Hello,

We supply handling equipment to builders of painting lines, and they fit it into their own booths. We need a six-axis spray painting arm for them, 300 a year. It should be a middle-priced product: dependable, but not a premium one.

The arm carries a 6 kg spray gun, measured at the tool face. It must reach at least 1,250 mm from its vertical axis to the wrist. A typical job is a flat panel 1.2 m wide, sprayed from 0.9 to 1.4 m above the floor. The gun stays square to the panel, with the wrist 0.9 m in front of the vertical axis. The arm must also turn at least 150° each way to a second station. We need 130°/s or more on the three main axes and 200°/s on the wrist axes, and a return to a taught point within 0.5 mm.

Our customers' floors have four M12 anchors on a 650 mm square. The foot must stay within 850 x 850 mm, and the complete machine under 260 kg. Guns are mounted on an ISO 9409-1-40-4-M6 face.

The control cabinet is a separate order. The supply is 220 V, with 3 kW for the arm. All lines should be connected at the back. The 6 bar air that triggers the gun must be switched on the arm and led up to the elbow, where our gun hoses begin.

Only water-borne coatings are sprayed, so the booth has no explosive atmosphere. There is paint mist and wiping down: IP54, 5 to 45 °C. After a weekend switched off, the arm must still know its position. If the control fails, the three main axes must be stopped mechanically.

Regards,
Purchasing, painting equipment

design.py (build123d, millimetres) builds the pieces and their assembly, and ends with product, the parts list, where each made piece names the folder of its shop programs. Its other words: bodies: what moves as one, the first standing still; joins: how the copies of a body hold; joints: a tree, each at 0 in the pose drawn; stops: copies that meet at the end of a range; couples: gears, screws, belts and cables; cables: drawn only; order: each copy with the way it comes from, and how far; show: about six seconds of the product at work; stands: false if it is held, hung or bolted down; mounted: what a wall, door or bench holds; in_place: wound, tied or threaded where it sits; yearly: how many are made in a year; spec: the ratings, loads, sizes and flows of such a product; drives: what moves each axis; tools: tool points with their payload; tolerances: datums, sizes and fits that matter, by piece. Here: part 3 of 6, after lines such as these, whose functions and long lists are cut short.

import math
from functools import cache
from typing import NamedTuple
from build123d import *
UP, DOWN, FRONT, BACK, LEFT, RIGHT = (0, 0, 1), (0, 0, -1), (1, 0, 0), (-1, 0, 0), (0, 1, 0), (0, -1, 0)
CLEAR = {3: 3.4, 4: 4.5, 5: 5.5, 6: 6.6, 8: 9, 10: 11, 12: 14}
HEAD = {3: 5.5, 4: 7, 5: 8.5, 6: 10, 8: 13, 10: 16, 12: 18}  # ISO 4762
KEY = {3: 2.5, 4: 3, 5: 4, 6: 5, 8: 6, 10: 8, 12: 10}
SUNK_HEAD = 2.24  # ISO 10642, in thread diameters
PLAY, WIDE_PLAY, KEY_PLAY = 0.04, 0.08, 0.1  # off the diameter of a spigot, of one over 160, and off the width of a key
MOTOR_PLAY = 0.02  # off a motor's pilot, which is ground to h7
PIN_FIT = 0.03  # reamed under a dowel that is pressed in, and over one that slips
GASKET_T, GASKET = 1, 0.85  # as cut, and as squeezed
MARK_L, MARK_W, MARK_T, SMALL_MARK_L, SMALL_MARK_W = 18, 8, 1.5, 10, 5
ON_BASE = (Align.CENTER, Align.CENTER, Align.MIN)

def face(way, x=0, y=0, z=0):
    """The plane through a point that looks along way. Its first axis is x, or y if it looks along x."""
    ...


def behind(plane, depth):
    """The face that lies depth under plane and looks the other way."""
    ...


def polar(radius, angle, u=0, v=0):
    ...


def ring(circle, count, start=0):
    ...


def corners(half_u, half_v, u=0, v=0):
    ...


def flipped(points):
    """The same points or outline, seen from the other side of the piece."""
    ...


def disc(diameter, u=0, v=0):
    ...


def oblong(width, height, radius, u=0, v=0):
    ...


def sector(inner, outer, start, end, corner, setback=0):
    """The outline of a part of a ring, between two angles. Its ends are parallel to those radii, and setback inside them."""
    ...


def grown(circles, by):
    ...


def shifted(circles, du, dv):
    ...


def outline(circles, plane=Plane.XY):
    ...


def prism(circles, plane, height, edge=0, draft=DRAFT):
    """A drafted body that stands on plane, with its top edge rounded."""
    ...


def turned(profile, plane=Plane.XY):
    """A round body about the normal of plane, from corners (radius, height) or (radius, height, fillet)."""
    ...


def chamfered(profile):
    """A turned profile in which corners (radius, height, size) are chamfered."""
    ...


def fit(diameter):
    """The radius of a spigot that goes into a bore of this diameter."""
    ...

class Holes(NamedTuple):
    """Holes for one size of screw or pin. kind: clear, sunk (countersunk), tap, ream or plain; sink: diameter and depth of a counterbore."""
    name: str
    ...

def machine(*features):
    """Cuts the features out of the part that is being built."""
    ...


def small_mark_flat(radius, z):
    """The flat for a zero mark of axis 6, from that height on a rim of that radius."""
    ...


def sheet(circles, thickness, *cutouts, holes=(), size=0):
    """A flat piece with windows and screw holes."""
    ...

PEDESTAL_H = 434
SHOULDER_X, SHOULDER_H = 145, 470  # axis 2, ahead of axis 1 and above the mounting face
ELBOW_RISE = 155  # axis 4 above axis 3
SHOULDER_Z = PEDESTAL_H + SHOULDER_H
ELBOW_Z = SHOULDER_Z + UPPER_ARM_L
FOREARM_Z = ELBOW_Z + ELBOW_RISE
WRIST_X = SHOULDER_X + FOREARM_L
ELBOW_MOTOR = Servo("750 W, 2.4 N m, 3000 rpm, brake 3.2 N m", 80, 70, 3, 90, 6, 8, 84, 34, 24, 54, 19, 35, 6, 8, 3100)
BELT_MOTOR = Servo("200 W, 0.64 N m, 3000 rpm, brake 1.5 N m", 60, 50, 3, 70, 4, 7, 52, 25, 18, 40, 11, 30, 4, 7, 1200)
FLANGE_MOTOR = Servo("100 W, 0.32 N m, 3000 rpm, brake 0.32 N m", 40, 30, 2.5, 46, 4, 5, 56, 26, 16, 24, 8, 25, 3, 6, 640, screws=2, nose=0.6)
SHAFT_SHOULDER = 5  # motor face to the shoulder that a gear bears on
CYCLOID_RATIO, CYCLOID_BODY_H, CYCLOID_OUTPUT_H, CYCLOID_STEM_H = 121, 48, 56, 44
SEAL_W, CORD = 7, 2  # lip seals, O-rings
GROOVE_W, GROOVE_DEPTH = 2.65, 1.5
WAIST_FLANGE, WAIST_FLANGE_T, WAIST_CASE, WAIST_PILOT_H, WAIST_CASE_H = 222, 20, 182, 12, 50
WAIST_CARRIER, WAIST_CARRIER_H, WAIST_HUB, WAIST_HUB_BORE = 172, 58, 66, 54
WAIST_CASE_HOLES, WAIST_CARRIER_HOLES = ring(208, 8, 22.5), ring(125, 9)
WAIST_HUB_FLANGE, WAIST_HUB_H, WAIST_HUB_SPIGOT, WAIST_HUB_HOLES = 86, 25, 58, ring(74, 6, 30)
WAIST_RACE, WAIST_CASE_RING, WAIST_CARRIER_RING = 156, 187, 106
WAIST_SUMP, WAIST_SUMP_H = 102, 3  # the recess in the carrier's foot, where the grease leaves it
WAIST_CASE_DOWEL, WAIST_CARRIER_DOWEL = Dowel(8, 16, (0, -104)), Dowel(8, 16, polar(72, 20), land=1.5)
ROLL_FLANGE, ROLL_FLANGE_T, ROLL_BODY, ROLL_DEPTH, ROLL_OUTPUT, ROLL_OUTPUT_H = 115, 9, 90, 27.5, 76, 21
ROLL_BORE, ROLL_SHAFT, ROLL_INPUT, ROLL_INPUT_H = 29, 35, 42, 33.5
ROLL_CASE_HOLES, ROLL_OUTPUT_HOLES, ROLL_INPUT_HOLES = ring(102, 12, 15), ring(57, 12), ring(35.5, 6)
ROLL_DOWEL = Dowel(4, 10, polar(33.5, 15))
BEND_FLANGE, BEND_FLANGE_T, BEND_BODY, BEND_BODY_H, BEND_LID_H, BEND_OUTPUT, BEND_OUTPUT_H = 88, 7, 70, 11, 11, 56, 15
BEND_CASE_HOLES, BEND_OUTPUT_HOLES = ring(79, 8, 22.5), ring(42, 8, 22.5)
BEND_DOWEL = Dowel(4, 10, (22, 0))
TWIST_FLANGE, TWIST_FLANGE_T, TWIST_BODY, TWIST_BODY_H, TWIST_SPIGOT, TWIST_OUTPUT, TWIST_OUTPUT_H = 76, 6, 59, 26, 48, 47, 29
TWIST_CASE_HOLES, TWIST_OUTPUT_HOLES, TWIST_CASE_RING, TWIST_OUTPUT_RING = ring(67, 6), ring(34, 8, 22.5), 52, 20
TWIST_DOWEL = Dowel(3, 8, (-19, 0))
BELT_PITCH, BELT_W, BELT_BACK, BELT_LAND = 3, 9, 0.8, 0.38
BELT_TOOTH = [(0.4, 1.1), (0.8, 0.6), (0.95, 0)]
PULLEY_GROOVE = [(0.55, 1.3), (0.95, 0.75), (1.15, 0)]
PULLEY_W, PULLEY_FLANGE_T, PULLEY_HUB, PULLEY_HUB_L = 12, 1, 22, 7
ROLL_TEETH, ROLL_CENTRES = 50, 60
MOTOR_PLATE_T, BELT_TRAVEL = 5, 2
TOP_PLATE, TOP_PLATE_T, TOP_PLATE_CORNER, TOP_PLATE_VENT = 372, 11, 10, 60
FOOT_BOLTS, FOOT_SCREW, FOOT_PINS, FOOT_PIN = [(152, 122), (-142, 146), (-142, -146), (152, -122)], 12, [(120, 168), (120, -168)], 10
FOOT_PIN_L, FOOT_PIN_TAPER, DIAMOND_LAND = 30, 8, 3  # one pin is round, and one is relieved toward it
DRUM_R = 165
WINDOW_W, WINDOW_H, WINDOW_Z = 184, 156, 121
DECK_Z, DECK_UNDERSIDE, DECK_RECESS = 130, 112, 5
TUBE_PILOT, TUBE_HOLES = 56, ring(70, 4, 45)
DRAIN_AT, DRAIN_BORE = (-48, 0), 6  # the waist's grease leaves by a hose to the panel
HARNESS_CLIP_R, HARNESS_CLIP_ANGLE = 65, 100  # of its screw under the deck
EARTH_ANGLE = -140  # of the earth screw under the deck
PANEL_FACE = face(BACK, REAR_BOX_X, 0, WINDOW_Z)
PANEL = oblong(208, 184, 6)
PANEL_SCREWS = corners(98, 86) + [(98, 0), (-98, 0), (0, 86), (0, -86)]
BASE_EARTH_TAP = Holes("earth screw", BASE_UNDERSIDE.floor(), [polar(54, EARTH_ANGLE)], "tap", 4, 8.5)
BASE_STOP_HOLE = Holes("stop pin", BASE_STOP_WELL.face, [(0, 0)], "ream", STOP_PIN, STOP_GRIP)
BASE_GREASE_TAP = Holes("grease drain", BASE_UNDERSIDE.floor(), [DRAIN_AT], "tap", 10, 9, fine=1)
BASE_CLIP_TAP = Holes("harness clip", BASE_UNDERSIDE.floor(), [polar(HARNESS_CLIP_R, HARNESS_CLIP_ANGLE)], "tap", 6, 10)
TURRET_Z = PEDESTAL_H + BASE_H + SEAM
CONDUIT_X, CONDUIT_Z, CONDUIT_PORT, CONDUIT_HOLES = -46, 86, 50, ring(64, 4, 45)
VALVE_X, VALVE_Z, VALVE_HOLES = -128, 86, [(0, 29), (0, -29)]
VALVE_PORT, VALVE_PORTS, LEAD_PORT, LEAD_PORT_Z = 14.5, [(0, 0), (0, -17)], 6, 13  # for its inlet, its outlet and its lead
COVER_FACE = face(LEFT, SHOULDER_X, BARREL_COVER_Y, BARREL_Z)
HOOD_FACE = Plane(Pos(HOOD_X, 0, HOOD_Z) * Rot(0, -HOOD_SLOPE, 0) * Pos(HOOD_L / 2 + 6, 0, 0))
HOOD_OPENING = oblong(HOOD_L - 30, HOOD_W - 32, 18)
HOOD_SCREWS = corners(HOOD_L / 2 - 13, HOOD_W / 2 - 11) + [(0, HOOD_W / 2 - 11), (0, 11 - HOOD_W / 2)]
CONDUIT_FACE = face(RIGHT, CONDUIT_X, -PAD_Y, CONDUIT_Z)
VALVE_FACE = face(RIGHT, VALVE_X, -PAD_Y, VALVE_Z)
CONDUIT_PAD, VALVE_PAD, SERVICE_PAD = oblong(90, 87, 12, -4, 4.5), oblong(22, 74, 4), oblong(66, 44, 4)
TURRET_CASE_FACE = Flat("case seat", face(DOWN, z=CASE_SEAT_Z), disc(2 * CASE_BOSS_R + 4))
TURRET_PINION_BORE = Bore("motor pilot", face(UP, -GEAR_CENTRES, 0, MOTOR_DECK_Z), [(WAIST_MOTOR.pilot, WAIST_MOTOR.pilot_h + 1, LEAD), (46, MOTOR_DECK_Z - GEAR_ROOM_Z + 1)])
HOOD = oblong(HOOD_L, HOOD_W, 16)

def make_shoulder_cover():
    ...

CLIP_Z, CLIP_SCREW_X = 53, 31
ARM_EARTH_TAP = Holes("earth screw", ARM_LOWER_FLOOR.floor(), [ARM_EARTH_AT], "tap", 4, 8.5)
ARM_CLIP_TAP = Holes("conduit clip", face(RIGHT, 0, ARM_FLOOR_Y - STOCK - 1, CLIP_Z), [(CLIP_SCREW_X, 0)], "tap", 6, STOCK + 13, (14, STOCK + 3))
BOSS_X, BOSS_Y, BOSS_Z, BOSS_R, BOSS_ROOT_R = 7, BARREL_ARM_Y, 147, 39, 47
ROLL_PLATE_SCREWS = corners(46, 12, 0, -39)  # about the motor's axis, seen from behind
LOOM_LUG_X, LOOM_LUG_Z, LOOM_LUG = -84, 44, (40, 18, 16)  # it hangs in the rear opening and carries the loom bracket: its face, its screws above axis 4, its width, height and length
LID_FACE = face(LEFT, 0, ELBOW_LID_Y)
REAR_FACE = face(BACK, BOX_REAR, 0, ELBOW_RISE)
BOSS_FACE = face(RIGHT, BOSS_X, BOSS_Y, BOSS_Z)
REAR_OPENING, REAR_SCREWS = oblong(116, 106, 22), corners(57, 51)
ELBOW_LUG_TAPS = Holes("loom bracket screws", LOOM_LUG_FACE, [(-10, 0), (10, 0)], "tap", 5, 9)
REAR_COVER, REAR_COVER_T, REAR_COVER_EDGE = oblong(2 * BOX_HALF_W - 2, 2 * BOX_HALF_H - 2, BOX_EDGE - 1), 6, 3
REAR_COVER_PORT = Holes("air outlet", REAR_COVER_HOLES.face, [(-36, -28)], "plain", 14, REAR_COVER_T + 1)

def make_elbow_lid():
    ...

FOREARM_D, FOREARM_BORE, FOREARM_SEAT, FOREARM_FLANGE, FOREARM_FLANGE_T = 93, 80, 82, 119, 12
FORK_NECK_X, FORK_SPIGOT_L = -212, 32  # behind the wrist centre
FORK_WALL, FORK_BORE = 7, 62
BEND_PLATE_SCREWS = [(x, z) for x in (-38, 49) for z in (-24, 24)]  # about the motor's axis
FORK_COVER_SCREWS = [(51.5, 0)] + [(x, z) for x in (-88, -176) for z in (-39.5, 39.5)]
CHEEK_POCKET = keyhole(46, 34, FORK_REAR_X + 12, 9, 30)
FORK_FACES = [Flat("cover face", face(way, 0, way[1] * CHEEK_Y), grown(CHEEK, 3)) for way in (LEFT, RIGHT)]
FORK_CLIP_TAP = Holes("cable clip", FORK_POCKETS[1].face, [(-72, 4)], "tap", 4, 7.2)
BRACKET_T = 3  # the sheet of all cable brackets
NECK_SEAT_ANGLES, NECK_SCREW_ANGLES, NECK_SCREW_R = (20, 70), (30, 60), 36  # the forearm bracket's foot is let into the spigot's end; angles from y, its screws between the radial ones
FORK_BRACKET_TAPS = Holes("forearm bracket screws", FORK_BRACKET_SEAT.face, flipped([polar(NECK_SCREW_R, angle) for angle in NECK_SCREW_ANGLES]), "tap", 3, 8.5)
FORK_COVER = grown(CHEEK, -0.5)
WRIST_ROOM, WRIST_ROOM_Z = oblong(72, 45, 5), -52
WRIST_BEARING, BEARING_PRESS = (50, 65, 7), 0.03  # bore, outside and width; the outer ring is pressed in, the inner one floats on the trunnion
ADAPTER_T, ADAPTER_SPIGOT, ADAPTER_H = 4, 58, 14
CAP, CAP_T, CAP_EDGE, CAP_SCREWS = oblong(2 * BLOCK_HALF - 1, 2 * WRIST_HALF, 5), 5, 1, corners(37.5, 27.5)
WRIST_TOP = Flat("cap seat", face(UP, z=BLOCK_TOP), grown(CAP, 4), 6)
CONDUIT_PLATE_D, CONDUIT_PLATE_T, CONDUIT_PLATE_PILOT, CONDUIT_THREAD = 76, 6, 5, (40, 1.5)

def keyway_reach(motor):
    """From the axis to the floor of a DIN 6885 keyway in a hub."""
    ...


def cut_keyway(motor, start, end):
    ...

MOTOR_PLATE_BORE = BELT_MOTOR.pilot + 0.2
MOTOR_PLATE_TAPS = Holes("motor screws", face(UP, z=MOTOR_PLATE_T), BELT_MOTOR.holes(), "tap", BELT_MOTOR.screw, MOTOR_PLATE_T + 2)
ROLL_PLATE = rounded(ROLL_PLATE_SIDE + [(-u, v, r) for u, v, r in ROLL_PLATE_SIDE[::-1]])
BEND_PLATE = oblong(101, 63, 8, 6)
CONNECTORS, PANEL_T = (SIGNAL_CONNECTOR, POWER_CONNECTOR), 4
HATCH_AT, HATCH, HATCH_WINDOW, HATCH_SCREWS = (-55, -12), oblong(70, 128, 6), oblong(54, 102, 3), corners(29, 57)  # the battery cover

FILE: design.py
GREASE_OUTLET_AT, GREASE_OUTLET_HOLE = (HATCH_AT[0], 65), 16
AIR_INLET_AT, AIR_INLET_HOLE, EARTH_AT, EARTH_STUD = (76, -58), 14, (52, -40), 4
BOARD, BOARD_T, BOARD_CORNER, BOARD_HOLES, STANDOFF_D, STANDOFF_L = (96, 50), 1.6, 2, corners(43, 20), 4.2, 10
CELL_AT, CELL_HOLES, CELL_HOLE = (0, 10), [(-23.25, 6), (23.25, -6)], 2.64  # of an AA holder
PANEL_TAPS = [*[Holes("socket screws", face(UP, *connector.at, PANEL_T), connector.holes(), "tap", 4, PANEL_T + 2) for connector in CONNECTORS],
              Holes("battery cover screws", face(UP, *HATCH_AT, PANEL_T), HATCH_SCREWS, "tap", 4, PANEL_T + 2)]
PANEL_STUD_HOLE = Holes("earth stud", face(UP, z=PANEL_T), [EARTH_AT], "plain", EARTH_STUD, PANEL_T + 1)
HATCH_PRESS_HOLES = Holes("standoffs", face(UP, z=PANEL_T), [(v, u) for u, v in BOARD_HOLES], "plain", STANDOFF_D, PANEL_T + 1)
BRACKET_Y, BRACKET_H, BRACKET_TAB, BRACKET_WAIST, TIE_Z, TIE_W = 17, 40, 26, 18, 29, 4.8
BRACKET_FOOT = oblong(62, 15, 2, 0, BRACKET_Y + 9)
# The loom bracket's shelf lies level with axis 4. The looms are tied to it where they leave the conduit, at their couplings beside the axis, and on the axis at the elbow's rear.
COUPLING_W, COUPLING_H, COUPLING_L, COUPLING_X, COUPLING_Y = 31, 12, 36, -40, -42.5
PORT_TIE_Y, PORT_WAIST, SLEEVE_TIE_X, SLEEVE_WAIST, TIE_NOTCH, TIE_LAND = -76, 14, -55, 8, 3, 7
LOOM_ROOM = 16  # both brackets keep so far from axis 4 where the wrist's looms twist
SHELF_HALF, SHELF_HEEL, UPRIGHT_H = COUPLING_W / 2 + TIE_NOTCH, LOOM_LUG_X + BRACKET_T, LOOM_LUG_Z + BRACKET_T / 2 + 7
LOOM_BRACKET_HOLES = Holes("screws", face(BACK, LOOM_LUG_X - BRACKET_T, 0, LOOM_LUG_Z + BRACKET_T / 2), ELBOW_LUG_TAPS.at, "clear", ELBOW_LUG_TAPS.size, BRACKET_T + 1)
# The forearm bracket reaches through the fork's neck, and holds the wrist's looms on axis 4 just behind the bend motor.
FOREARM_TIE_X, STRIP_W, STRIP_RISE = -192, 12, 22  # its tie behind the wrist centre, and the strip that leads to its foot
STRIP_HEEL = FORK_NECK_X - FORK_SPIGOT_L + 2 * BRACKET_T
FOREARM_BRACKET_FOOT = sector(FORK_BORE / 2 - 7, FOREARM_SEAT / 2 - 0.5, *NECK_SEAT_ANGLES, 2, 0.2)
FOREARM_BRACKET_HOLES = Holes("screws", face(BACK, FORK_NECK_X - FORK_SPIGOT_L, 0, BRACKET_T / 2), FORK_BRACKET_TAPS.at, "clear", FORK_BRACKET_TAPS.size, BRACKET_T + 1)
TICK_W, TICK_DEPTH = 0.15, 0.3


def motor_plate(circles, screws, turn):
    """It carries a belt motor; its slots lie along the belt."""
    with BuildPart() as plate:
        with BuildSketch():
            add(outline(circles))
            Circle(MOTOR_PLATE_BORE / 2, mode=Mode.SUBTRACT)
            with Locations(*screws):
                SlotCenterToCenter(2 * BELT_TRAVEL, CLEAR[4], rotation=turn, mode=Mode.SUBTRACT)
        extrude(amount=MOTOR_PLATE_T)
        machine(MOTOR_PLATE_TAPS)
    return plate.part


def make_roll_motor_plate():
    return motor_plate(ROLL_PLATE, flipped(ROLL_PLATE_SCREWS), 90)


def make_bend_motor_plate():
    return motor_plate(BEND_PLATE, BEND_PLATE_SCREWS, 0)


def make_connector_panel():
    windows = [shifted(connector.window(), *connector.at) for connector in CONNECTORS] + [shifted(HATCH_WINDOW, *HATCH_AT)]
    with BuildPart() as panel:
        add(sheet(PANEL, PANEL_T, *windows, disc(AIR_INLET_HOLE, *AIR_INLET_AT), disc(GREASE_OUTLET_HOLE, *GREASE_OUTLET_AT), holes=PANEL_SCREWS, size=5))
        machine(*PANEL_TAPS, PANEL_STUD_HOLE)
    return panel.part


def make_battery_cover():
    """The board comes out with it for a change of cell, and the panel stays on."""
    with BuildPart() as cover:
        add(sheet(HATCH, PANEL_T, holes=HATCH_SCREWS, size=4))
        machine(HATCH_PRESS_HOLES)
    return cover.part


def make_harness_bracket():
    heel = BRACKET_Y + 2 * BRACKET_T
    with BuildPart() as bracket:
        with BuildSketch(Plane.YZ) as side:
            Polygon((BRACKET_Y, 0), (heel + 1, 0), (heel + 1, BRACKET_T), (heel - BRACKET_T, BRACKET_T), (heel - BRACKET_T, BRACKET_H), (BRACKET_Y, BRACKET_H), align=None)
            fillet(side.vertices().sort_by_distance((BRACKET_Y, 0, 0))[0], 2 * BRACKET_T)
            fillet(side.vertices().sort_by_distance((heel - BRACKET_T, BRACKET_T, 0))[0], BRACKET_T)
        extrude(amount=BRACKET_TAB / 2, both=True)
        with Locations(*[(side * BRACKET_TAB / 2, BRACKET_Y, TIE_Z) for side in (-1, 1)]):  # notches for the cable tie
            Box(BRACKET_TAB - BRACKET_WAIST, 4 * BRACKET_T, TIE_W + 1, mode=Mode.SUBTRACT)
        with BuildSketch():
            add(outline(BRACKET_FOOT))
            with Locations((0, heel - BRACKET_T)):  # reliefs beside the bend
                Rectangle(BRACKET_TAB + 2 * BRACKET_T, 2 * BRACKET_T, mode=Mode.SUBTRACT)
            with Locations(*TUBE_HOLES[:2]):
                Circle(CLEAR[5] / 2, mode=Mode.SUBTRACT)
        extrude(amount=BRACKET_T)
    return bracket.part


def make_loom_bracket():
    back, arm, tongue = LOOM_LUG_X - BRACKET_T, PORT_WAIST / 2 + TIE_NOTCH, SLEEVE_WAIST / 2 + TIE_NOTCH
    rear, front, end, tip = BOSS_X - arm, BOSS_X + arm, PORT_TIE_Y - TIE_LAND, SLEEVE_TIE_X + TIE_LAND
    flank = COUPLING_Y - COUPLING_W / 2 - 1
    shelf = [(SHELF_HEEL, -SHELF_HALF, 0), (SHELF_HEEL + BRACKET_T, -SHELF_HALF, 3), (COUPLING_X - COUPLING_L / 2, flank, 6), (rear, flank, 6), (rear, end, 2), (front, end, 2),
             (front, -LOOM_ROOM, 20), (tip, -LOOM_ROOM, 6), (tip, SHELF_HALF, 6), (SHELF_HEEL, SHELF_HALF, 0)]
    with BuildPart() as bracket:
        with BuildSketch(Plane.XZ) as side:
            Polygon((back, 0), (SHELF_HEEL + 1, 0), (SHELF_HEEL + 1, BRACKET_T), (LOOM_LUG_X, BRACKET_T), (LOOM_LUG_X, UPRIGHT_H), (back, UPRIGHT_H), align=None)
            fillet(side.vertices().sort_by_distance((back, 0, 0))[0], 2 * BRACKET_T)
            fillet(side.vertices().sort_by_distance((LOOM_LUG_X, BRACKET_T, 0))[0], BRACKET_T)
        extrude(amount=SHELF_HALF, both=True)
        with BuildSketch() as plan:
            Polygon(*[corner[:2] for corner in shelf], align=None)
            for x, y, radius in shelf[1:-1]:
                fillet(plan.vertices().sort_by_distance((x, y, 0))[0], radius)
            for x, y, half, turn in ((COUPLING_X, COUPLING_Y, SHELF_HALF, 90), (SLEEVE_TIE_X, 0, tongue, 90), (BOSS_X, PORT_TIE_Y, arm, 0)):  # notches and eyes for the ties
                with Locations(polar(half, turn, x, y), polar(-half, turn, x, y)):
                    RectangleRounded(2 * TIE_NOTCH, TIE_W + 1, 0.4, rotation=turn, mode=Mode.SUBTRACT)
        extrude(amount=BRACKET_T)
        machine(LOOM_BRACKET_HOLES)
    return bracket.part


def make_forearm_bracket():
    back, seat, outer = STRIP_HEEL - 2 * BRACKET_T, STRIP_HEEL - BRACKET_T, LOOM_ROOM + STRIP_W
    rear, tip, tongue = FOREARM_TIE_X - TIE_LAND, FOREARM_TIE_X + TIE_LAND, SLEEVE_WAIST / 2 + TIE_NOTCH
    shelf = [(STRIP_HEEL, LOOM_ROOM, 0), (rear, LOOM_ROOM, 6), (rear, -tongue, 2), (tip, -tongue, 2), (tip, outer, 6), (STRIP_HEEL, outer, 0)]
    with BuildPart() as bracket:
        with BuildSketch(Plane.XZ.offset(-outer)) as side:
            Polygon((back, 0), (STRIP_HEEL + 1, 0), (STRIP_HEEL + 1, BRACKET_T), (seat, BRACKET_T), (seat, STRIP_RISE), (back, STRIP_RISE), align=None)
            fillet(side.vertices().sort_by_distance((back, 0, 0))[0], 2 * BRACKET_T)
            fillet(side.vertices().sort_by_distance((seat, BRACKET_T, 0))[0], BRACKET_T)
        extrude(amount=STRIP_W)
        extrude(outline(FOREARM_BRACKET_FOOT, behind(FOREARM_BRACKET_HOLES.face, 0)), amount=BRACKET_T)
        with BuildSketch() as plan:
            Polygon(*[corner[:2] for corner in shelf], align=None)
            for x, y, radius in shelf[1:-1]:
                fillet(plan.vertices().sort_by_distance((x, y, 0))[0], radius)
            with Locations((FOREARM_TIE_X, tongue), (FOREARM_TIE_X, -tongue)):  # eye and notch for the tie
                RectangleRounded(TIE_W + 1, 2 * TIE_NOTCH, 0.4, mode=Mode.SUBTRACT)
        extrude(amount=BRACKET_T)
        machine(FOREARM_BRACKET_HOLES)
    return bracket.part


def make_zero_mark(width=MARK_W, length=MARK_L):
    with BuildPart() as mark:
        add(sheet(oblong(width, length, 1), MARK_T))
        with Locations((0, 0, MARK_T)):
            Box(width - 1, TICK_W, 2 * TICK_DEPTH, mode=Mode.SUBTRACT)
    return mark.part


@cache
def make_flange_zero_mark():
    return make_zero_mark(SMALL_MARK_W, SMALL_MARK_L)


def make_battery_board():
    return sheet(oblong(*BOARD, BOARD_CORNER), BOARD_T, *[disc(3.2, *centre) for centre in BOARD_HOLES], *[disc(CELL_HOLE, CELL_AT[0] + u, CELL_AT[1] + v) for u, v in CELL_HOLES])


def rim_gasket(cover):
    with BuildPart() as gasket:
        extrude(cover.faces().filter_by(Plane.XY).sort_by(Axis.Z)[0], amount=GASKET_T, dir=UP)
    return gasket.part


def make_panel_gasket():
    return sheet(PANEL, GASKET_T, oblong(WINDOW_W, WINDOW_H, 14), holes=PANEL_SCREWS, size=5)


def make_battery_gasket():
    return sheet(HATCH, GASKET_T, HATCH_WINDOW, holes=HATCH_SCREWS, size=4)


def make_hood_gasket():
    return sheet(HOOD, GASKET_T, HOOD_OPENING, holes=HOOD_SCREWS, size=5)


def make_conduit_gasket():
    return sheet(disc(CONDUIT_PLATE_D), GASKET_T, disc(CONDUIT_PORT), holes=CONDUIT_HOLES, size=4)


def make_valve_gasket():
    return sheet(VALVE_PAD, GASKET_T, *[disc(VALVE_PORT, *port) for port in VALVE_PORTS], disc(LEAD_PORT, 0, LEAD_PORT_Z), holes=VALVE_HOLES, size=4)


def make_shoulder_gasket():
    return rim_gasket(make_shoulder_cover())


def make_lid_gasket():
    return rim_gasket(make_elbow_lid())


def make_elbow_gasket():
    return sheet(REAR_COVER, GASKET_T, REAR_OPENING, holes=REAR_SCREWS, size=4)


def make_fork_gasket():
    return sheet(FORK_COVER, GASKET_T, CHEEK_POCKET, holes=FORK_COVER_SCREWS, size=4)


def make_cap_gasket():
    return sheet(CAP, GASKET_T, WRIST_ROOM, holes=CAP_SCREWS, size=4)


# ---------------------------------------------------------------- Bought: the case of axis 6, and the motors and reducers inside the links

RUN = 0.5  # between the fixed and the turning part of a unit
CENTRE_TAP = 2.7  # depth of the thread in a shaft's end, in diameters
CYCLOID_TAP, CARRIER_TAP, HUB_TAP, ROLL_TAP, ROLL_INPUT_TAP, BEND_TAP, TWIST_TAP = 18, 20, 12, 8, 5, 9, 7
INPUT_SCREW_GRIP, WAVE_WEB = 17, 3
RACE_W, RACE_H = 8, 10
CYCLOID_RACES, WAIST_RACES = (-7, 26), (-7, 38)
TWIST_SEAT_H = ADAPTER_H + ADAPTER_T  # from the reducer's seat back to the motor's face
BEND_SHAFT_L, ROLL_BODY_H = 30.5, 17.5
TWIST_CASE_MARK = small_mark_flat(TWIST_BODY / 2, TWIST_BODY_H - 11)


def tube_of(inner, outer, start, end, edge=0.3):
    return turned(chamfered([(inner / 2, start, *[edge] * bool(inner)), (outer / 2, start, edge), (outer / 2, end, edge), (inner / 2, end, *[edge] * bool(inner))]))


def pierce(points, d, start, end):
    """Plain holes along z in the part that is being built."""
    with Locations(*[(u, v, min(start, end)) for u, v in points]):
        Cylinder(d / 2, abs(end - start), align=ON_BASE, mode=Mode.SUBTRACT)


def dowel_seat(dowel, z, pressed=True):
    d, depth = (dowel.d - PIN_FIT, dowel.length / 2) if pressed else (dowel.d + PIN_FIT, dowel.length / 2 + 1)
    pierce([dowel.at], d, z - depth, z + depth)


def ring_groove(bore, start, end):
    add(turned([(bore / 2 + CORD / 2 + side * GROOVE_W / 2, h) for side, h in ((-1, start), (1, start), (1, end), (-1, end))]), mode=Mode.SUBTRACT)


def motor_section(motor, relieved):
    """The square frame of a motor; behind the flange its corners are open for the screws."""
    with BuildSketch() as frame:
        Rectangle(motor.size, motor.size)
        Circle(motor.circle / 2 + 1.375 * motor.screw, mode=Mode.INTERSECT)
        for angle in (45, 135, 225, 315) if relieved else ():
            with Locations(polar(motor.circle / 2 + 10, angle)):
                SlotCenterToCenter(20, HEAD[motor.screw] + 2, rotation=angle, mode=Mode.SUBTRACT)
    return frame.sketch


@cache
def make_stator(motor):
    with BuildPart() as stator:
        extrude(motor_section(motor, False), amount=-motor.flange_t)
        extrude(motor_section(motor, True), amount=-motor.stator_l)
        add(tube_of(0, motor.pilot - MOTOR_PLAY, -1, motor.pilot_h))
        pierce([(0, 0)], motor.shaft_d + 4.1, -motor.stator_l, motor.pilot_h)
        pierce([(0, 0)], motor.size / 2 + 2 * RUN, 5 - motor.stator_l, -motor.flange_t - 4)
        pierce(motor.holes(), CLEAR[motor.screw], -motor.flange_t, 0)
    return stator.part


def add_key(motor, start, end):
    """The parallel key that a shaft is sold with."""
    with BuildSketch(face(FRONT, z=(start + end) / 2)) as key:
        SlotOverall(abs(end - start), motor.key - KEY_PLAY, rotation=90)
    extrude(key.sketch, amount=keyway_reach(motor) - 0.3)


@cache
def make_rotor(motor):
    journal, magnets, tail = motor.shaft_d / 2 + 2, motor.size / 4, -motor.stator_l - motor.brake_l - motor.encoder_l / 2
    front, rear = -motor.flange_t - 6, 7 - motor.stator_l
    with BuildPart() as rotor:
        add(turned(chamfered([(0, motor.shaft_l), (fit(motor.shaft_d), motor.shaft_l, 0.6), (fit(motor.shaft_d), SHAFT_SHOULDER), (journal, SHAFT_SHOULDER), (journal, front),
                              (magnets, front), (magnets, rear), (journal, rear), (journal, tail), (0, tail)])))
        add_key(motor, SHAFT_SHOULDER + 3, motor.shaft_l - 2)
        pierce([(0, 0)], motor.end_screw(), motor.shaft_l - CENTRE_TAP * motor.end_screw(), motor.shaft_l)
    return rotor.part


@cache
def make_brake(motor):
    with BuildPart() as brake:
        extrude(motor_section(motor, True).moved(Pos(0, 0, -motor.stator_l)), amount=-motor.brake_l)
        pierce([(0, 0)], motor.shaft_d + 4 + 2 * RUN, -motor.stator_l - motor.brake_l, -motor.stator_l)
    return brake.part


@cache
def make_encoder(motor):
    top, r, bore = -motor.stator_l - motor.brake_l, motor.encoder_d / 2, motor.shaft_d / 2 + 2 + RUN
    floor, end = top - motor.encoder_l / 2 - RUN, top - motor.encoder_l
    with BuildPart() as encoder:
        add(turned([(bore, top), (r, top), (r, end, 3), (0, end), (0, floor), (bore, floor)]))
        with BuildSketch(face(FRONT, r - 2, 0, motor.outlet().Z)):  # the socket
            RectangleRounded(2 * motor.cable, 1.4 * motor.cable, 1)
        extrude(amount=motor.outlet().X - 0.7 * motor.cable - r + 2)
    return encoder.part


@cache
def make_motor_plug(motor):
    with BuildPart() as plug:
        with BuildSketch(face(LEFT, *motor.outlet())):
            RectangleRounded(1.4 * motor.cable, 1.6 * motor.cable, 1.5)
        extrude(amount=-3.2 * motor.cable)
    return plug.part


@cache
def make_main_bearing(race):
    # One of a cycloidal reducer's pair of angular contact bearings; its two races and its balls are one ring
    return tube_of(race - 2 * RACE_W, race + 2 * RUN, 0, RACE_H, 1)


def race_grooves(race, levels):
    add([tube_of(race - 2 * RACE_W - RUN, race + 4, z - RUN / 2, z + RACE_H + RUN / 2) for z in levels], mode=Mode.SUBTRACT)


def reducer_case(bore, pilot, pilot_h, flange, flange_t, body, body_h):
    return turned(chamfered([(bore / 2, -pilot_h), (fit(pilot), -pilot_h, 0.5), (fit(pilot), 0), (flange / 2, 0, 0.3), (flange / 2, flange_t, 0.5), (body / 2, flange_t), (body / 2, body_h, 0.5), (bore / 2, body_h)]))


def make_cycloid_case(stop):
    """It is ordered with the two reamed holes for the dog's dowels."""
    gear = stop.gear
    with BuildPart() as case:
        add(reducer_case(gear.output + 2 * RUN, gear.body, gear.pilot_h, gear.flange, gear.flange_t, gear.body, CYCLOID_BODY_H))
        pierce(gear.case_holes(), CLEAR[gear.screw], 0, gear.flange_t)
        ring_groove(gear.case_ring(), 0, GROOVE_DEPTH)
        dowel_seat(gear.case_dowel(), 0)
        for dowel in stop.dowels(stop.angle()):
            dowel_seat(dowel, gear.flange_t)
    return case.part


def make_cycloid_output(gear):
    with BuildPart() as output:
        add(tube_of(gear.hub + 4 * RUN, gear.output - PLAY, 3 - gear.pilot_h, CYCLOID_OUTPUT_H, 0.5))
        race_grooves(gear.output, CYCLOID_RACES)
        pierce([(0, 0)], gear.output_ring() - 8, CYCLOID_OUTPUT_H - 3, CYCLOID_OUTPUT_H)
        pierce(gear.output_holes(), gear.out_screw, CYCLOID_OUTPUT_H - CYCLOID_TAP, CYCLOID_OUTPUT_H)
        ring_groove(gear.output_ring(), CYCLOID_OUTPUT_H - GROOVE_DEPTH, CYCLOID_OUTPUT_H)
        dowel_seat(gear.output_dowel(), CYCLOID_OUTPUT_H)
    return output.part


def make_input_gear(gear):
    motor = gear.motor
    start, tip = SHAFT_SHOULDER - gear.motor_depth, motor.shaft_l - gear.motor_depth
    with BuildPart() as stem:
        add(turned(chamfered([(motor.shaft_d / 2, start, 0.5), (gear.hub / 2, start, 1.5), (gear.hub / 2, tip + 6, 1), (gear.hub / 2 - 4, tip + 6), (gear.hub / 2 - 4, CYCLOID_STEM_H, 1),
                              (6, CYCLOID_STEM_H), (6, tip + INPUT_SCREW_GRIP), (CLEAR[6] / 2, tip + INPUT_SCREW_GRIP), (CLEAR[6] / 2, tip + 1), (motor.shaft_d / 2, tip + 1)])))
        cut_keyway(motor, start, tip)
    return stem.part


def make_waist_case():
    with BuildPart() as case:
        add(reducer_case(WAIST_RACE + 2 * RUN, WAIST_CASE, WAIST_PILOT_H, WAIST_FLANGE, WAIST_FLANGE_T, WAIST_CASE, WAIST_CASE_H))
        add(tube_of(WAIST_HUB + 2 * RUN, WAIST_RACE + 4, -WAIST_PILOT_H, 3 - WAIST_PILOT_H - RUN))  # carries the hub's bearing
        pierce(WAIST_CASE_HOLES, CLEAR[10], 0, WAIST_FLANGE_T)
        ring_groove(WAIST_CASE_RING, 0, GROOVE_DEPTH)
        dowel_seat(WAIST_CASE_DOWEL, 0)
    return case.part


def make_waist_carrier():
    with BuildPart() as carrier:
        add(tube_of(WAIST_HUB + 2 * RUN, WAIST_RACE, 3 - WAIST_PILOT_H, WAIST_CASE_H + 2))
        add(tube_of(WAIST_HUB + 2 * RUN, 2 * fit(WAIST_CARRIER), WAIST_CASE_H + RUN, WAIST_CARRIER_H, 0.5))
        race_grooves(WAIST_RACE, WAIST_RACES)
        pierce([(0, 0)], WAIST_HUB_FLANGE + 2 * RUN, -WAIST_PILOT_H, RUN)
        pierce(WAIST_CARRIER_HOLES, 10, WAIST_CARRIER_H - CARRIER_TAP, WAIST_CARRIER_H)
        ring_groove(WAIST_CARRIER_RING, WAIST_CARRIER_H - GROOVE_DEPTH, WAIST_CARRIER_H)
        pierce([(0, 0)], WAIST_SUMP, WAIST_CARRIER_H - WAIST_SUMP_H, WAIST_CARRIER_H)
        dowel_seat(WAIST_CARRIER_DOWEL, WAIST_CARRIER_H, pressed=False)
    return carrier.part


def make_waist_hub():
    with BuildPart() as hub:
        add(tube_of(WAIST_HUB_BORE, WAIST_HUB, -WAIST_HUB_H + 1, WAIST_CASE_H))
        add(tube_of(WAIST_HUB_BORE, WAIST_HUB_FLANGE, -WAIST_HUB_H, -WAIST_PILOT_H - RUN / 2))
        add(tube_of(WAIST_HUB_BORE, WAIST_HUB_FLANGE, 3 - WAIST_PILOT_H - RUN / 2, 0))
        add(tube_of(WAIST_HUB_BORE, WAIST_HUB_SPIGOT - PLAY, -WAIST_HUB_H - 6, -WAIST_HUB_H + 1))
        pierce(WAIST_HUB_HOLES, 5, -WAIST_HUB_H, HUB_TAP - WAIST_HUB_H)
    return hub.part


def make_roll_case():
    with BuildPart() as case:
        add(reducer_case(ROLL_SHAFT + 2 * RUN, ROLL_BODY, ROLL_DEPTH, ROLL_FLANGE, ROLL_FLANGE_T, ROLL_BODY, ROLL_BODY_H))
        pierce([(0, 0)], ROLL_OUTPUT + 2 * RUN, 2, ROLL_BODY_H)
        pierce(ROLL_CASE_HOLES, CLEAR[4], 0, ROLL_FLANGE_T)
    return case.part

def make_roll_output():
    with BuildPart() as output:
        add(tube_of(ROLL_SHAFT + 2 * RUN, ROLL_OUTPUT - PLAY, 2 + RUN, ROLL_OUTPUT_H))
        pierce(ROLL_OUTPUT_HOLES, 4, ROLL_OUTPUT_H - ROLL_TAP, ROLL_OUTPUT_H)
        dowel_seat(ROLL_DOWEL, ROLL_OUTPUT_H, pressed=False)
    return output.part


def make_roll_input():
    with BuildPart() as shaft:
        add(tube_of(ROLL_BORE, ROLL_SHAFT, -ROLL_INPUT_H, ROLL_OUTPUT_H - 1))
        add(tube_of(ROLL_BORE, ROLL_INPUT - PLAY, -ROLL_INPUT_H, -ROLL_DEPTH - RUN))
        pierce(ROLL_INPUT_HOLES, 3, -ROLL_INPUT_H, ROLL_INPUT_TAP - ROLL_INPUT_H)
    return shaft.part


def make_bend_case():
    """Its flange lies under z = 0, and its body is the pilot."""
    with BuildPart() as case:
        add(tube_of(0, BEND_FLANGE, -BEND_FLANGE_T, 0))
        add(tube_of(0, BEND_BODY - PLAY, -BEND_LID_H, BEND_BODY_H, 0.5))
        pierce([(0, 0)], BEND_OUTPUT + 2 * RUN, -BEND_FLANGE_T, BEND_BODY_H)
        pierce([(0, 0)], BELT_MOTOR.shaft_d + 4.1, -BEND_LID_H, 0)
        pierce(BEND_CASE_HOLES, CLEAR[4], -BEND_FLANGE_T, 0)
    return case.part


def make_bend_output():
    with BuildPart() as output:
        add(tube_of(0, BEND_OUTPUT - PLAY, RUN - BEND_FLANGE_T, BEND_OUTPUT_H))
        pierce([(0, 0)], BEND_OUTPUT - 6, -BEND_FLANGE_T, 3)
        pierce(BEND_OUTPUT_HOLES, 4, BEND_OUTPUT_H - BEND_TAP, BEND_OUTPUT_H)
        dowel_seat(BEND_DOWEL, BEND_OUTPUT_H, pressed=False)
    return output.part


def make_bend_input():
    with BuildPart() as shaft:
        add(tube_of(0, BEND_OUTPUT - 6 - 2 * RUN, RUN - BEND_FLANGE_T, 3 - RUN))
        add(tube_of(0, BELT_MOTOR.shaft_d + 4, -BEND_LID_H - RUN, 0))
        add(tube_of(0, BELT_MOTOR.shaft_d - PLAY, -BEND_SHAFT_L, 0, 0.6))
        add_key(BELT_MOTOR, 2 - BEND_SHAFT_L, -BEND_LID_H - 2)
    return shaft.part


def make_twist_case():
    with BuildPart() as case:
        add(reducer_case(TWIST_OUTPUT - 4, TWIST_SPIGOT, 3, TWIST_FLANGE, TWIST_FLANGE_T, TWIST_BODY, TWIST_BODY_H))
        pierce([(0, 0)], TWIST_OUTPUT + 2 * RUN, 15, TWIST_BODY_H)
        pierce(TWIST_CASE_HOLES, CLEAR[4], 0, TWIST_FLANGE_T)
        ring_groove(TWIST_CASE_RING, 0, GROOVE_DEPTH)
        pierce(ring(TWIST_BODY - 3, 16), 5.5, TWIST_BODY_H - 4, TWIST_BODY_H)  # pockets of the bearing's screws
        machine(TWIST_CASE_MARK)
    return case.part


def make_twist_output():
    with BuildPart() as output:
        add(tube_of(8, TWIST_OUTPUT - PLAY, 15 + RUN, TWIST_OUTPUT_H))
        add(tube_of(TWIST_OUTPUT - 8, TWIST_OUTPUT - 5, 1, 17))  # the flexspline
        pierce(TWIST_OUTPUT_HOLES, 3, TWIST_OUTPUT_H - TWIST_TAP, TWIST_OUTPUT_H)
        ring_groove(TWIST_OUTPUT_RING, TWIST_OUTPUT_H - GROOVE_DEPTH, TWIST_OUTPUT_H)
        dowel_seat(TWIST_DOWEL, TWIST_OUTPUT_H)
    return output.part


def make_wave_generator():
    start, tip = SHAFT_SHOULDER - TWIST_SEAT_H, FLANGE_MOTOR.shaft_l - TWIST_SEAT_H
    with BuildPart() as cam:
        add(tube_of(FLANGE_MOTOR.shaft_d, 16, start, tip + RUN))
        add(tube_of(0, TWIST_OUTPUT - 8 - RUN, 2, tip + RUN + WAVE_WEB))
        pierce([(0, 0)], FLANGE_MOTOR.shaft_d, start, tip + RUN)
        pierce([(0, 0)], CLEAR[3], tip, tip + RUN + WAVE_WEB)
        cut_keyway(FLANGE_MOTOR, start, tip)
    return cam.part


# ---------------------------------------------------------------- Bought: belts, bearing and seals

PULLEY_LIP, SET_SCREW_Z = 2, (PULLEY_W + PULLEY_HUB_L) / 2


def pitch_radius(teeth):
    return teeth * BELT_PITCH / math.tau


def pulley_rim(teeth):
    """Teeth and flanges, centred on z = 0; a groove lies on y."""
    r, half = pitch_radius(teeth) - BELT_LAND - 0.05, PULLEY_W / 2
    groove = [(-w, depth) for w, depth in PULLEY_GROOVE[::-1]] + PULLEY_GROOVE
    with BuildPart() as rim:
        extrude(Face(Wire.make_polygon([polar(r - depth, 90 + 360 * k / teeth + math.degrees(w / r)) for k in range(teeth) for w, depth in groove])), amount=half - PULLEY_FLANGE_T, both=True)
        add([tube_of(0, 2 * r + 4, z, z + PULLEY_FLANGE_T, 0.2) for z in (-half, half - PULLEY_FLANGE_T)])
    return rim.part


@cache
def make_pulley(teeth):
    """For a keyed shaft of 11; the hub lies above the teeth, with a set screw along y."""
    with BuildPart() as pulley:
        add(pulley_rim(teeth))
        add(tube_of(0, PULLEY_HUB, 0, PULLEY_W / 2 + PULLEY_HUB_L))
        pierce([(0, 0)], BELT_MOTOR.shaft_d, -PULLEY_W, 2 * PULLEY_W)
        cut_keyway(BELT_MOTOR, -PULLEY_W, 2 * PULLEY_W)
        add(turned([(0, 0), (2, 0), (2, PULLEY_HUB), (0, PULLEY_HUB)], face(LEFT, z=SET_SCREW_Z)), mode=Mode.SUBTRACT)
    return pulley.part


def make_hollow_pulley():
    with BuildPart() as pulley:
        add(pulley_rim(ROLL_TEETH))
        add(tube_of(ROLL_INPUT, ROLL_INPUT + 5, PULLEY_W / 2 - 0.5, PULLEY_W / 2 + PULLEY_LIP))
        pierce([(0, 0)], ROLL_BORE, -PULLEY_W, PULLEY_W)
        pierce(ROLL_INPUT_HOLES, CLEAR[3], -PULLEY_W, PULLEY_W / 2)
    return pulley.part


def make_belt(teeth, centres):
    """Round two like pulleys, one on the origin and one on x."""
    r = pitch_radius(teeth)
    tooth, half_loop = [(-w, depth) for w, depth in BELT_TOOTH[::-1]] + BELT_TOOTH, centres + math.pi * r

    def inside(along, depth):
        laps, s = divmod(along, half_loop)
        rho = r - BELT_LAND - depth
        u, v = (s, rho) if s < centres else polar(rho, 90 - math.degrees((s - centres) / r), centres)
        return (centres - u, -v) if laps % 2 else (u, v)

    with BuildPart() as belt:
        back = outline([(0, 0, r + BELT_BACK), (centres, 0, r + BELT_BACK)]).wire()
        toothed = Wire.make_polygon([inside(k * BELT_PITCH + w, depth) for k in range(round(2 * half_loop / BELT_PITCH)) for w, depth in tooth])
        extrude(Face(back, [toothed]).moved(Pos(0, 0, -BELT_W / 2)), amount=BELT_W, dir=UP)
    return belt.part


def make_bearing_ring(outer):
    bore, outside, width = WRIST_BEARING
    middle = (bore + outside) / 2
    return tube_of(*((middle + RUN, outside) if outer else (bore, middle - RUN)), 0, width)


def make_lip_seal(shaft, outside, width):
    """DIN 3760 type A; the open side looks up, at the grease."""
    r, room = shaft / 2, (outside - shaft) / 2
    case = [(0.93, 0), (1, 0.1), (1, 0.9), (0.93, 1), (0.76, 1), (0.72, 0.28)]
    lip = [(0.3, 0.28), (0.4, 0.66), (0.3, 0.95), (0.23, 0.95), (0, 0.72), (0.2, 0.28), (0.22, 0)]
    return turned([(r + a * room, b * width) for a, b in case] + [(r + a * width, b * width) for a, b in lip])


def make_o_ring(bore):
    with BuildPart() as cord:
        Torus((bore + CORD) / 2, CORD / 2)
    return cord.part


# ---------------------------------------------------------------- Bought: fittings and electrics

PLUG_COLLAR, PLUG_COLLAR_T, PLUG_L = 14, 3, 8  # DIN 908 M10 x 1
WIPER_W, WIPER_T = 6, 1.5  # felt in the seam of the waist
SCREW_SEAL = (6.7, 11, 1)  # bonded seal M6: bore, outside and thickness
CONDUIT_D, FITTING_D, FITTING_L, FITTING_THREAD_L, FITTING_BORE = 38, 49, 34, 10, 32
CLIP_T, CLIP_LINER, SPACER_D, SPACER_L = 1, 1.8, 12, 15
VALVE, VALVE_T, AIR_THREAD, FEED_THREAD = oblong(18, 72, 3), 17, (9.7, 0.907), 6  # exhaust G1/8, inlet and outlet M6
SOCKET_FLANGE_T, SOCKET_H, SOCKET_DEPTH, LEVER_T = 4.5, 27, 12, 3
TEE_D, TEE_ENDS, TEE_SOCKET = 42, (-39, 9), 14  # the clip grips it, and the conduit's two lengths are sealed in its ends
BRANCH_Y, BRANCH_D, BRANCH_TOP, BRANCH_WALL = 28, 12, -10.5, 1.5  # its gland for the arm's earth lead points down, behind the conduit
HOOD_PLUG_H, GLAND_D, GLAND_L = 72, 40, 26
AIR_INLET_L, SILENCER_L, FEED_L, DRAIN_L, AIR_FITTING_H = 20, 6, 5, 7, 19
AIR_HOSE, GREASE_HOSE = 6, 8
BUNDLE_R, TIE_T, TERMINAL_T, TERMINAL_L, EARTH_STUD_L = 16.5, 1.3, 1, 14, 12
TOOTHED_WASHER = (4.3, 8, 0.5)  # DIN 6798 A, pressed flat
WRIST_CABLE_AT, WRIST_TIE_Z = (FLANGE_MOTOR.outlet().X, (FLANGE_MOTOR.size + FLANGE_MOTOR.cable) / 2), -73  # where the flange motor's cable is tied to it
EARTH_LEAD, ENCODER_LEAD, BATTERY_LEAD, VALVE_LEAD = 3.5, 3.5, 2, 4
AT_PORT = {"bend": (-3.8, 3), "roll": (-0.4, -3.8), "elbow": (3.8, 2.5), "air": (3.2, 12.5), "flange": (-3.2, 12.5)}  # the bundle in its tie behind the elbow's port, under and on the shelf


class Clip(NamedTuple):
    """A rubber-lined P-clip, DIN 3016. reach: from the middle of its eye to its screw."""
    d: float
    width: float
    screw: int
    reach: float

    def radius(self):
        return self.d / 2 + CLIP_LINER + CLIP_T

    def eye(self):
        return face(LEFT, z=self.radius()).location


CONDUIT_CLIP, HARNESS_CLIP, WRIST_CLIP = Clip(TEE_D, 15, 6, CLIP_SCREW_X), Clip(32, 15, 6, 28), Clip(FLANGE_MOTOR.cable, 9, 4, 12)


def hexagon(across, start, end, mode=Mode.ADD):
    with BuildSketch(face(UP, z=start)) as flats:
        RegularPolygon(across / 2, 6, major_radius=False)
    extrude(flats.sketch, amount=end - start, mode=mode)


@cache
def make_grease_plug():
    with BuildPart() as plug:
        add(tube_of(0, 10, -PLUG_L, 1, 0.6))
        add(tube_of(0, PLUG_COLLAR, 0, PLUG_COLLAR_T))
        hexagon(5, -2, PLUG_COLLAR_T, Mode.SUBTRACT)
    return plug.part


@cache
def make_outlet_plug():
    # Its taper is left out
    with BuildPart() as plug:
        add(tube_of(0, 10, -PLUG_L, 0, 0.6))
        hexagon(5, -4, 0, Mode.SUBTRACT)
    return plug.part


def make_wiper():
    return sheet(disc(2 * DRUM_R - 2), WIPER_T, disc(2 * (DRUM_R - WIPER_W) - 2))


@cache
def make_conduit_fitting():
    r, bore, thread = FITTING_D / 2, FITTING_BORE / 2, CONDUIT_THREAD[0] / 2
    ribs = [(r - dip, 9 + 7 * k + h) for k in range(3) for dip, h in ((0, 0), (0, 4), (2, 4.5), (2, 6.5))]
    with BuildPart() as fitting:
        hexagon(FITTING_D - 3, 0, 6)
        pierce([(0, 0)], FITTING_BORE, 0, 6)
        add(turned([(bore, -FITTING_THREAD_L), (thread, -FITTING_THREAD_L), (thread, 0), (r - 3, 0), (r - 3, 8), *ribs, (r - 1, 31), (r - 2, FITTING_L), (CONDUIT_D / 2, FITTING_L), (CONDUIT_D / 2, 16), (bore, 16)]))
    return fitting.part


def make_conduit_tee():
    # Its locking rings and seals are one piece with it
    (bottom, top), socket, bore = TEE_ENDS, CONDUIT_D / 2, FITTING_BORE / 2
    branch, floor = [(0, 12, 10.5), (0, BRANCH_Y, BRANCH_D / 2)], bottom + TEE_SOCKET
    with BuildPart() as tee:
        add(tube_of(0, TEE_D, bottom, top, 1))
        add(prism(branch, face(UP, z=floor - BRANCH_WALL), BRANCH_TOP - floor + BRANCH_WALL, 1, draft=0))
        add(prism(flipped(disc(BRANCH_D - 1, 0, BRANCH_Y)), face(DOWN, z=floor - BRANCH_WALL), TEE_SOCKET - BRANCH_WALL, 2, draft=0))
        add(turned([(0, bottom), (socket, bottom), (socket, floor - BRANCH_WALL), (bore, floor - BRANCH_WALL), (bore, top - TEE_SOCKET), (socket, top - TEE_SOCKET), (socket, top), (0, top)]), mode=Mode.SUBTRACT)
        add(prism(grown(branch, -BRANCH_WALL), face(UP, z=floor), BRANCH_TOP - BRANCH_WALL - floor, draft=0), mode=Mode.SUBTRACT)
        pierce([(0, BRANCH_Y)], EARTH_LEAD, bottom, floor)
    return tee.part


def make_clip_band(clip):
    """Its two legs lie on z = 0 round the screw, and its eye runs along y."""
    with BuildPart() as band:
        with BuildSketch(Plane.XZ):
            Rectangle(clip.reach + clip.width / 2, 2 * CLIP_T, align=(Align.MIN, Align.MIN))
            with Locations((0, clip.radius())):
                Circle(clip.radius())
                Circle(clip.radius() - CLIP_T, mode=Mode.SUBTRACT)
        extrude(amount=clip.width / 2, both=True)
        fillet(band.edges().filter_by(Axis.Z).group_by(Axis.X)[-1], 0.4 * clip.width)
        pierce([(clip.reach, 0)], CLEAR[clip.screw], 0, 2 * CLIP_T)
    return band.part


def make_clip_liner(clip):
    return tube_of(clip.d, clip.d + 2 * CLIP_LINER, -clip.width / 2 - 1, clip.width / 2 + 1)


def make_valve():
    with BuildPart() as valve:
        add(prism(VALVE, Plane.XY, VALVE_T, 2, draft=0))
        pierce(VALVE_HOLES, CLEAR[4], 0, VALVE_T)
        pierce(VALVE_HOLES, 8, VALVE_T - 4, VALVE_T)
        pierce([(0, 0)], AIR_THREAD[0], VALVE_T - SILENCER_L - 1, VALVE_T)
        pierce(VALVE_PORTS, FEED_THREAD, 0, FEED_L + 2)
        add(prism([(*port, 2) for port in VALVE_PORTS], face(UP, z=FEED_L + 1), 3, draft=0), mode=Mode.SUBTRACT)  # the way from inlet to outlet; the spool is left out
    return valve.part


@cache
def make_air_fitting(thread, thread_l, across, bore, hose=AIR_HOSE):
    """A push-in fitting."""
    with BuildPart() as fitting:
        add(tube_of(0, thread, -thread_l, 1))
        hexagon(across, 0, 5)
        add(tube_of(0, min(hose + 6, across) - 0.2, 4, AIR_FITTING_H, 1))
        pierce([(0, 0)], bore, -thread_l, AIR_FITTING_H)
    return fitting.part


def make_stopper():
    return turned(chamfered([(0, -16), (DRAIN_BORE / 2, -16, 0.5), (DRAIN_BORE / 2, 0), (5, 0), (5, 14, 1), (0, 14)]))


def make_silencer():
    with BuildPart() as silencer:
        add(tube_of(0, AIR_THREAD[0], -SILENCER_L, 1))
        hexagon(13, 0, 5)
        add(turned([(0, 5), (6, 5), (4.5, AIR_FITTING_H, 1), (0, AIR_FITTING_H)]))
        pierce([(0, 0)], 5, -SILENCER_L, AIR_FITTING_H - 3)
    return silencer.part


def make_socket(connector):
    with BuildPart() as socket:
        add(sheet(oblong(43, connector.span + 10, 5), SOCKET_FLANGE_T, holes=connector.holes(), size=4))
        add(prism(connector.body(), Plane.XY, SOCKET_H, draft=0))
        add(prism(grown(connector.window(), -0.5), face(DOWN), SOCKET_DEPTH, draft=0))  # the contact insert
    return socket.part


def make_plug(connector):
    """The hood with its two locking levers, which are one piece with it"""
    half, top = connector.span / 2, SOCKET_H + HOOD_PLUG_H
    with BuildPart() as plug:
        for side in (-1, 1):
            extrude(outline([(side * (half - 20), SOCKET_H + 10, 6), (side * (half + 1), SOCKET_H - 9, 4)], face(FRONT)), amount=21.5 + LEVER_T, both=True)
        extrude(outline(grown(connector.body(), 0.2)), amount=SOCKET_H, mode=Mode.SUBTRACT)
        loft([outline(connector.body(), face(UP, z=SOCKET_H)), outline(connector.body(), face(UP, z=top - HOOD_PLUG_H / 2)), outline(oblong(43, connector.span - 33, 10), face(UP, z=top))], ruled=True)
    return plug.part


@cache
def make_coupling():
    # A plug in its free socket
    return prism(oblong(COUPLING_W, COUPLING_H, 1.5), Plane.XY, COUPLING_L, 1, draft=0)


def make_gland():
    with BuildPart() as gland:
        hexagon(GLAND_D - 4, 0, GLAND_L / 2)
        add(turned([(0, 0), (GLAND_D / 2 - 2.5, 0), (GLAND_D / 2 - 2.5, GLAND_L, 7), (0, GLAND_L)]))
        pierce([(0, 0)], 18, 4, GLAND_L)
    return gland.part


def tie_round(loop):
    # The head is left out
    return sheet(grown(loop, TIE_T), TIE_W, loop)


def edges_at(half, *levels):
    """The edges of a bracket's waist, in the order in which a tie passes them."""
    return [(half - math.copysign(0.1, half), level, 0.2) for level in levels]


@cache
def make_cable_tie():
    half, back = BRACKET_WAIST / 2, BRACKET_Y + BRACKET_T - 0.1
    return tie_round([(0, 0, BUNDLE_R), *edges_at(half, back), *edges_at(-half, back)])


def make_motor_tie(motor, cable_at):
    half, r = motor.size / 2, 6
    return tie_round([(half - r, half - r, r), (*cable_at, motor.cable / 2), *oblong(2 * half, 2 * half, r)[1:]])


def make_port_tie():
    under = [(*AT_PORT[name], motor.cable / 2) for name, motor in (("bend", BELT_MOTOR), ("roll", BELT_MOTOR), ("elbow", ELBOW_MOTOR))]
    over = [(*AT_PORT["air"], AIR_HOSE / 2), (*AT_PORT["flange"], FLANGE_MOTOR.cable / 2)]
    back = ELBOW_RISE - BOSS_Z + BRACKET_T / 2 - 0.1
    return tie_round([*under, *edges_at(PORT_WAIST / 2, back), *over, *edges_at(-PORT_WAIST / 2, back)])


def make_coupling_tie():
    return tie_round(oblong(COUPLING_W, 2 * COUPLING_H + BRACKET_T, 1.5))


def make_sleeve_tie():
    edge, under, over = BRACKET_T / 2 - 0.1, BELT_MOTOR.cable / 2, FLANGE_MOTOR.cable / 2
    return tie_round([(0, -BRACKET_T / 2 - under, under), *edges_at(SLEEVE_WAIST / 2, -edge, edge), (0, BRACKET_T / 2 + over, over), *edges_at(-SLEEVE_WAIST / 2, edge, -edge)])


def make_ring_terminal():
    return sheet([(0, 0, 4), (TERMINAL_L, 0, 2.5)], TERMINAL_T, disc(4.3))


# ---------------------------------------------------------------- Bought: screws, nuts, washers and pins

NUTS = {4: (7, 3.2), 12: (18, 10.8), 14: (19, 5), 16: (19, 5)}  # across flats, height
WASHERS = {4: (4.3, 9, 0.8), 12: (13, 24, 2.5)}


@cache
def make_screw(d, length, standard):
    with BuildPart() as screw:
        if standard == "ISO4762":
            add(turned(chamfered([(0, -length), (d / 2, -length, 0.1 * d), (d / 2, 0), (HEAD[d] / 2, 0), (HEAD[d] / 2, d, 0.1 * d), (0, d)])))
            hexagon(KEY[d], 0.45 * d, d, Mode.SUBTRACT)
        elif standard == "ISO10642":
            add(turned(chamfered([(0, -length), (d / 2, -length, 0.1 * d), (d / 2, (1 - SUNK_HEAD) * d / 2), (SUNK_HEAD * d / 2, 0), (0, 0)])))
            hexagon(KEY[d - 1], -0.45 * d, 0, Mode.SUBTRACT)
        else:
            add(tube_of(0, d, -length, 0, 0.1 * d))
            hexagon(d / 2, -d / 2, 0, Mode.SUBTRACT)
    return screw.part


@cache
def make_nut(d):
    across, height = NUTS[d]
    with BuildPart() as nut:
        hexagon(across, 0, height)
        add(tube_of(0, 1.16 * across, 0, height, 0.08 * across), mode=Mode.INTERSECT)
        pierce([(0, 0)], d, 0, height)
    return nut.part


@cache
def make_washer(d):
    bore, outside, thickness = WASHERS[d]
    return sheet(disc(outside), thickness, disc(bore))


@cache
def make_stud(d, length):
    return tube_of(0, d, -length, 0, 0.6)


@cache
def make_pin(d, length, bore=0, edge=0.4):
    return tube_of(bore, d, 0, length, edge)


def diamond_relief(d, land, z, length):
    """What is ground off a diamond pin, so that it bears along x only."""
    r = d / 2
    with BuildPart() as relief:
        with BuildSketch(face(UP, z=z)):
            for side in (-1, 1):
                Polygon(*[(side * u, side * v) for u, v in ((-r, land / 2), (0, 0.8 * r), (r, land / 2), (r, r + 1), (-r, r + 1))], align=None)
        extrude(amount=length)
    return relief.part


def make_dowel(dowel):
    with BuildPart() as pin:
        add(make_pin(dowel.d, dowel.length, edge=0.1 * dowel.d))
        if dowel.land:
            add(diamond_relief(dowel.d, dowel.land, 0, dowel.length / 2), mode=Mode.SUBTRACT)
    return pin.part


def make_foot_pin(diamond):
    """A locating pin with a long taper."""
    r = FOOT_PIN / 2
    with BuildPart() as pin:
        add(turned(chamfered([(0, 0), (r, 0, 1), (r, FOOT_PIN_L - FOOT_PIN_TAPER), (r - 3, FOOT_PIN_L), (0, FOOT_PIN_L)])))
        if diamond:
            add(diamond_relief(FOOT_PIN, DIAMOND_LAND, TOP_PLATE_T, FOOT_PIN_L), mode=Mode.SUBTRACT)
    return pin.part


# ---------------------------------------------------------------- Where the links, drives and covers stand

OVER = Rot(180, 0, 0)
BASE, TURRET, ARM = Pos(0, 0, PEDESTAL_H), Pos(0, 0, TURRET_Z), Pos(SHOULDER_X, 0, SHOULDER_Z)
ELBOW, WRIST = Pos(SHOULDER_X, 0, ELBOW_Z), Pos(WRIST_X, 0, FOREARM_Z)
ON_GASKET = Pos(0, 0, GASKET)
UNDER_COVER = Pos(0, 0, (GASKET - GASKET_T) / 2)

PANEL_SEAT, HOOD_SEAT, COVER_SEAT = BASE * PANEL_FACE.location, TURRET * HOOD_FACE.location, TURRET * COVER_FACE.location
LID_SEAT, REAR_SEAT, CAP_SEAT = ELBOW * LID_FACE.location, ELBOW * REAR_FACE.location, WRIST * WRIST_TOP.face.location
CHEEK_SEATS = [WRIST * flat.face.location for flat in FORK_FACES]
PORT_SEATS, VALVE_SEAT = [TURRET * CONDUIT_FACE.location, ELBOW * BOSS_FACE.location], TURRET * VALVE_FACE.location
CONDUIT_SEATS, VALVE_PLACE = [seat * ON_GASKET for seat in PORT_SEATS], VALVE_SEAT * ON_GASKET
PANEL_AT = PANEL_SEAT * ON_GASKET
SIGNAL_PLACE, POWER_PLACE = (PANEL_AT * Pos(*connector.at, PANEL_T) for connector in CONNECTORS)
HATCH_SEAT, GREASE_OUTLET_PLACE = PANEL_AT * Pos(*HATCH_AT, PANEL_T), PANEL_AT * Pos(*GREASE_OUTLET_AT, PANEL_T)
DRAIN_PLACE, AIR_OUTLET_PLACE = BASE * BASE_GREASE_TAP.seats()[0] * Rot(0, 0, 90), REAR_SEAT * ON_GASKET * REAR_COVER_PORT.seats()[0]
VALVE_INLET_PLACE, VALVE_OUTLET_PLACE = (VALVE_PLACE * Pos(*port) * OVER for port in VALVE_PORTS)
AIR_INLET_PLACE = PANEL_AT * Pos(*AIR_INLET_AT, PANEL_T)
EARTH_PLACE = PANEL_AT * Pos(*EARTH_AT, PANEL_T) * OVER
BOARD_PLACE = HATCH_SEAT * ON_GASKET * Pos(0, 0, PANEL_T) * OVER * Pos(0, 0, STANDOFF_L) * Rot(0, 0, 90)
TERMINALS = [EARTH_PLACE * Pos(0, 0, PANEL_T + TOOTHED_WASHER[2]), BASE * BASE_EARTH_TAP.seats()[0] * Rot(0, 0, EARTH_ANGLE), ARM * ARM_EARTH_TAP.seats()[0] * Rot(0, 0, 90)]  # their seats are masked from the paint
STOP_PLACE, SPACER_PLACE = BASE * BASE_STOP_HOLE.seats()[0], ARM * ARM_CLIP_TAP.seats()[0]
CLIP_PLACE = SPACER_PLACE * Pos(-CONDUIT_CLIP.reach, 0, SPACER_L)
TEE_AT = CLIP_PLACE * CONDUIT_CLIP.eye()
HARNESS_SPACER_PLACE = BASE * BASE_CLIP_TAP.seats()[0] * Rot(0, 0, HARNESS_CLIP_ANGLE + 180)
HARNESS_CLIP_PLACE = HARNESS_SPACER_PLACE * Pos(-HARNESS_CLIP.reach, 0, SPACER_L)
WRIST_CLIP_PLACE = WRIST * FORK_CLIP_TAP.seats()[0] * Rot(0, 0, -90) * Pos(-WRIST_CLIP.reach, 0, 0)

WAIST_UNIT = TURRET * TURRET_CASE_FACE.face.location
WAIST_MOTOR_AT = TURRET * TURRET_PINION_BORE.face.location * OVER
GEAR_AT = WAIST_UNIT * Pos(0, 0, -WAIST_HUB_H) * OVER
TUBE_AT = BASE * Pos(0, 0, DECK_UNDERSIDE)
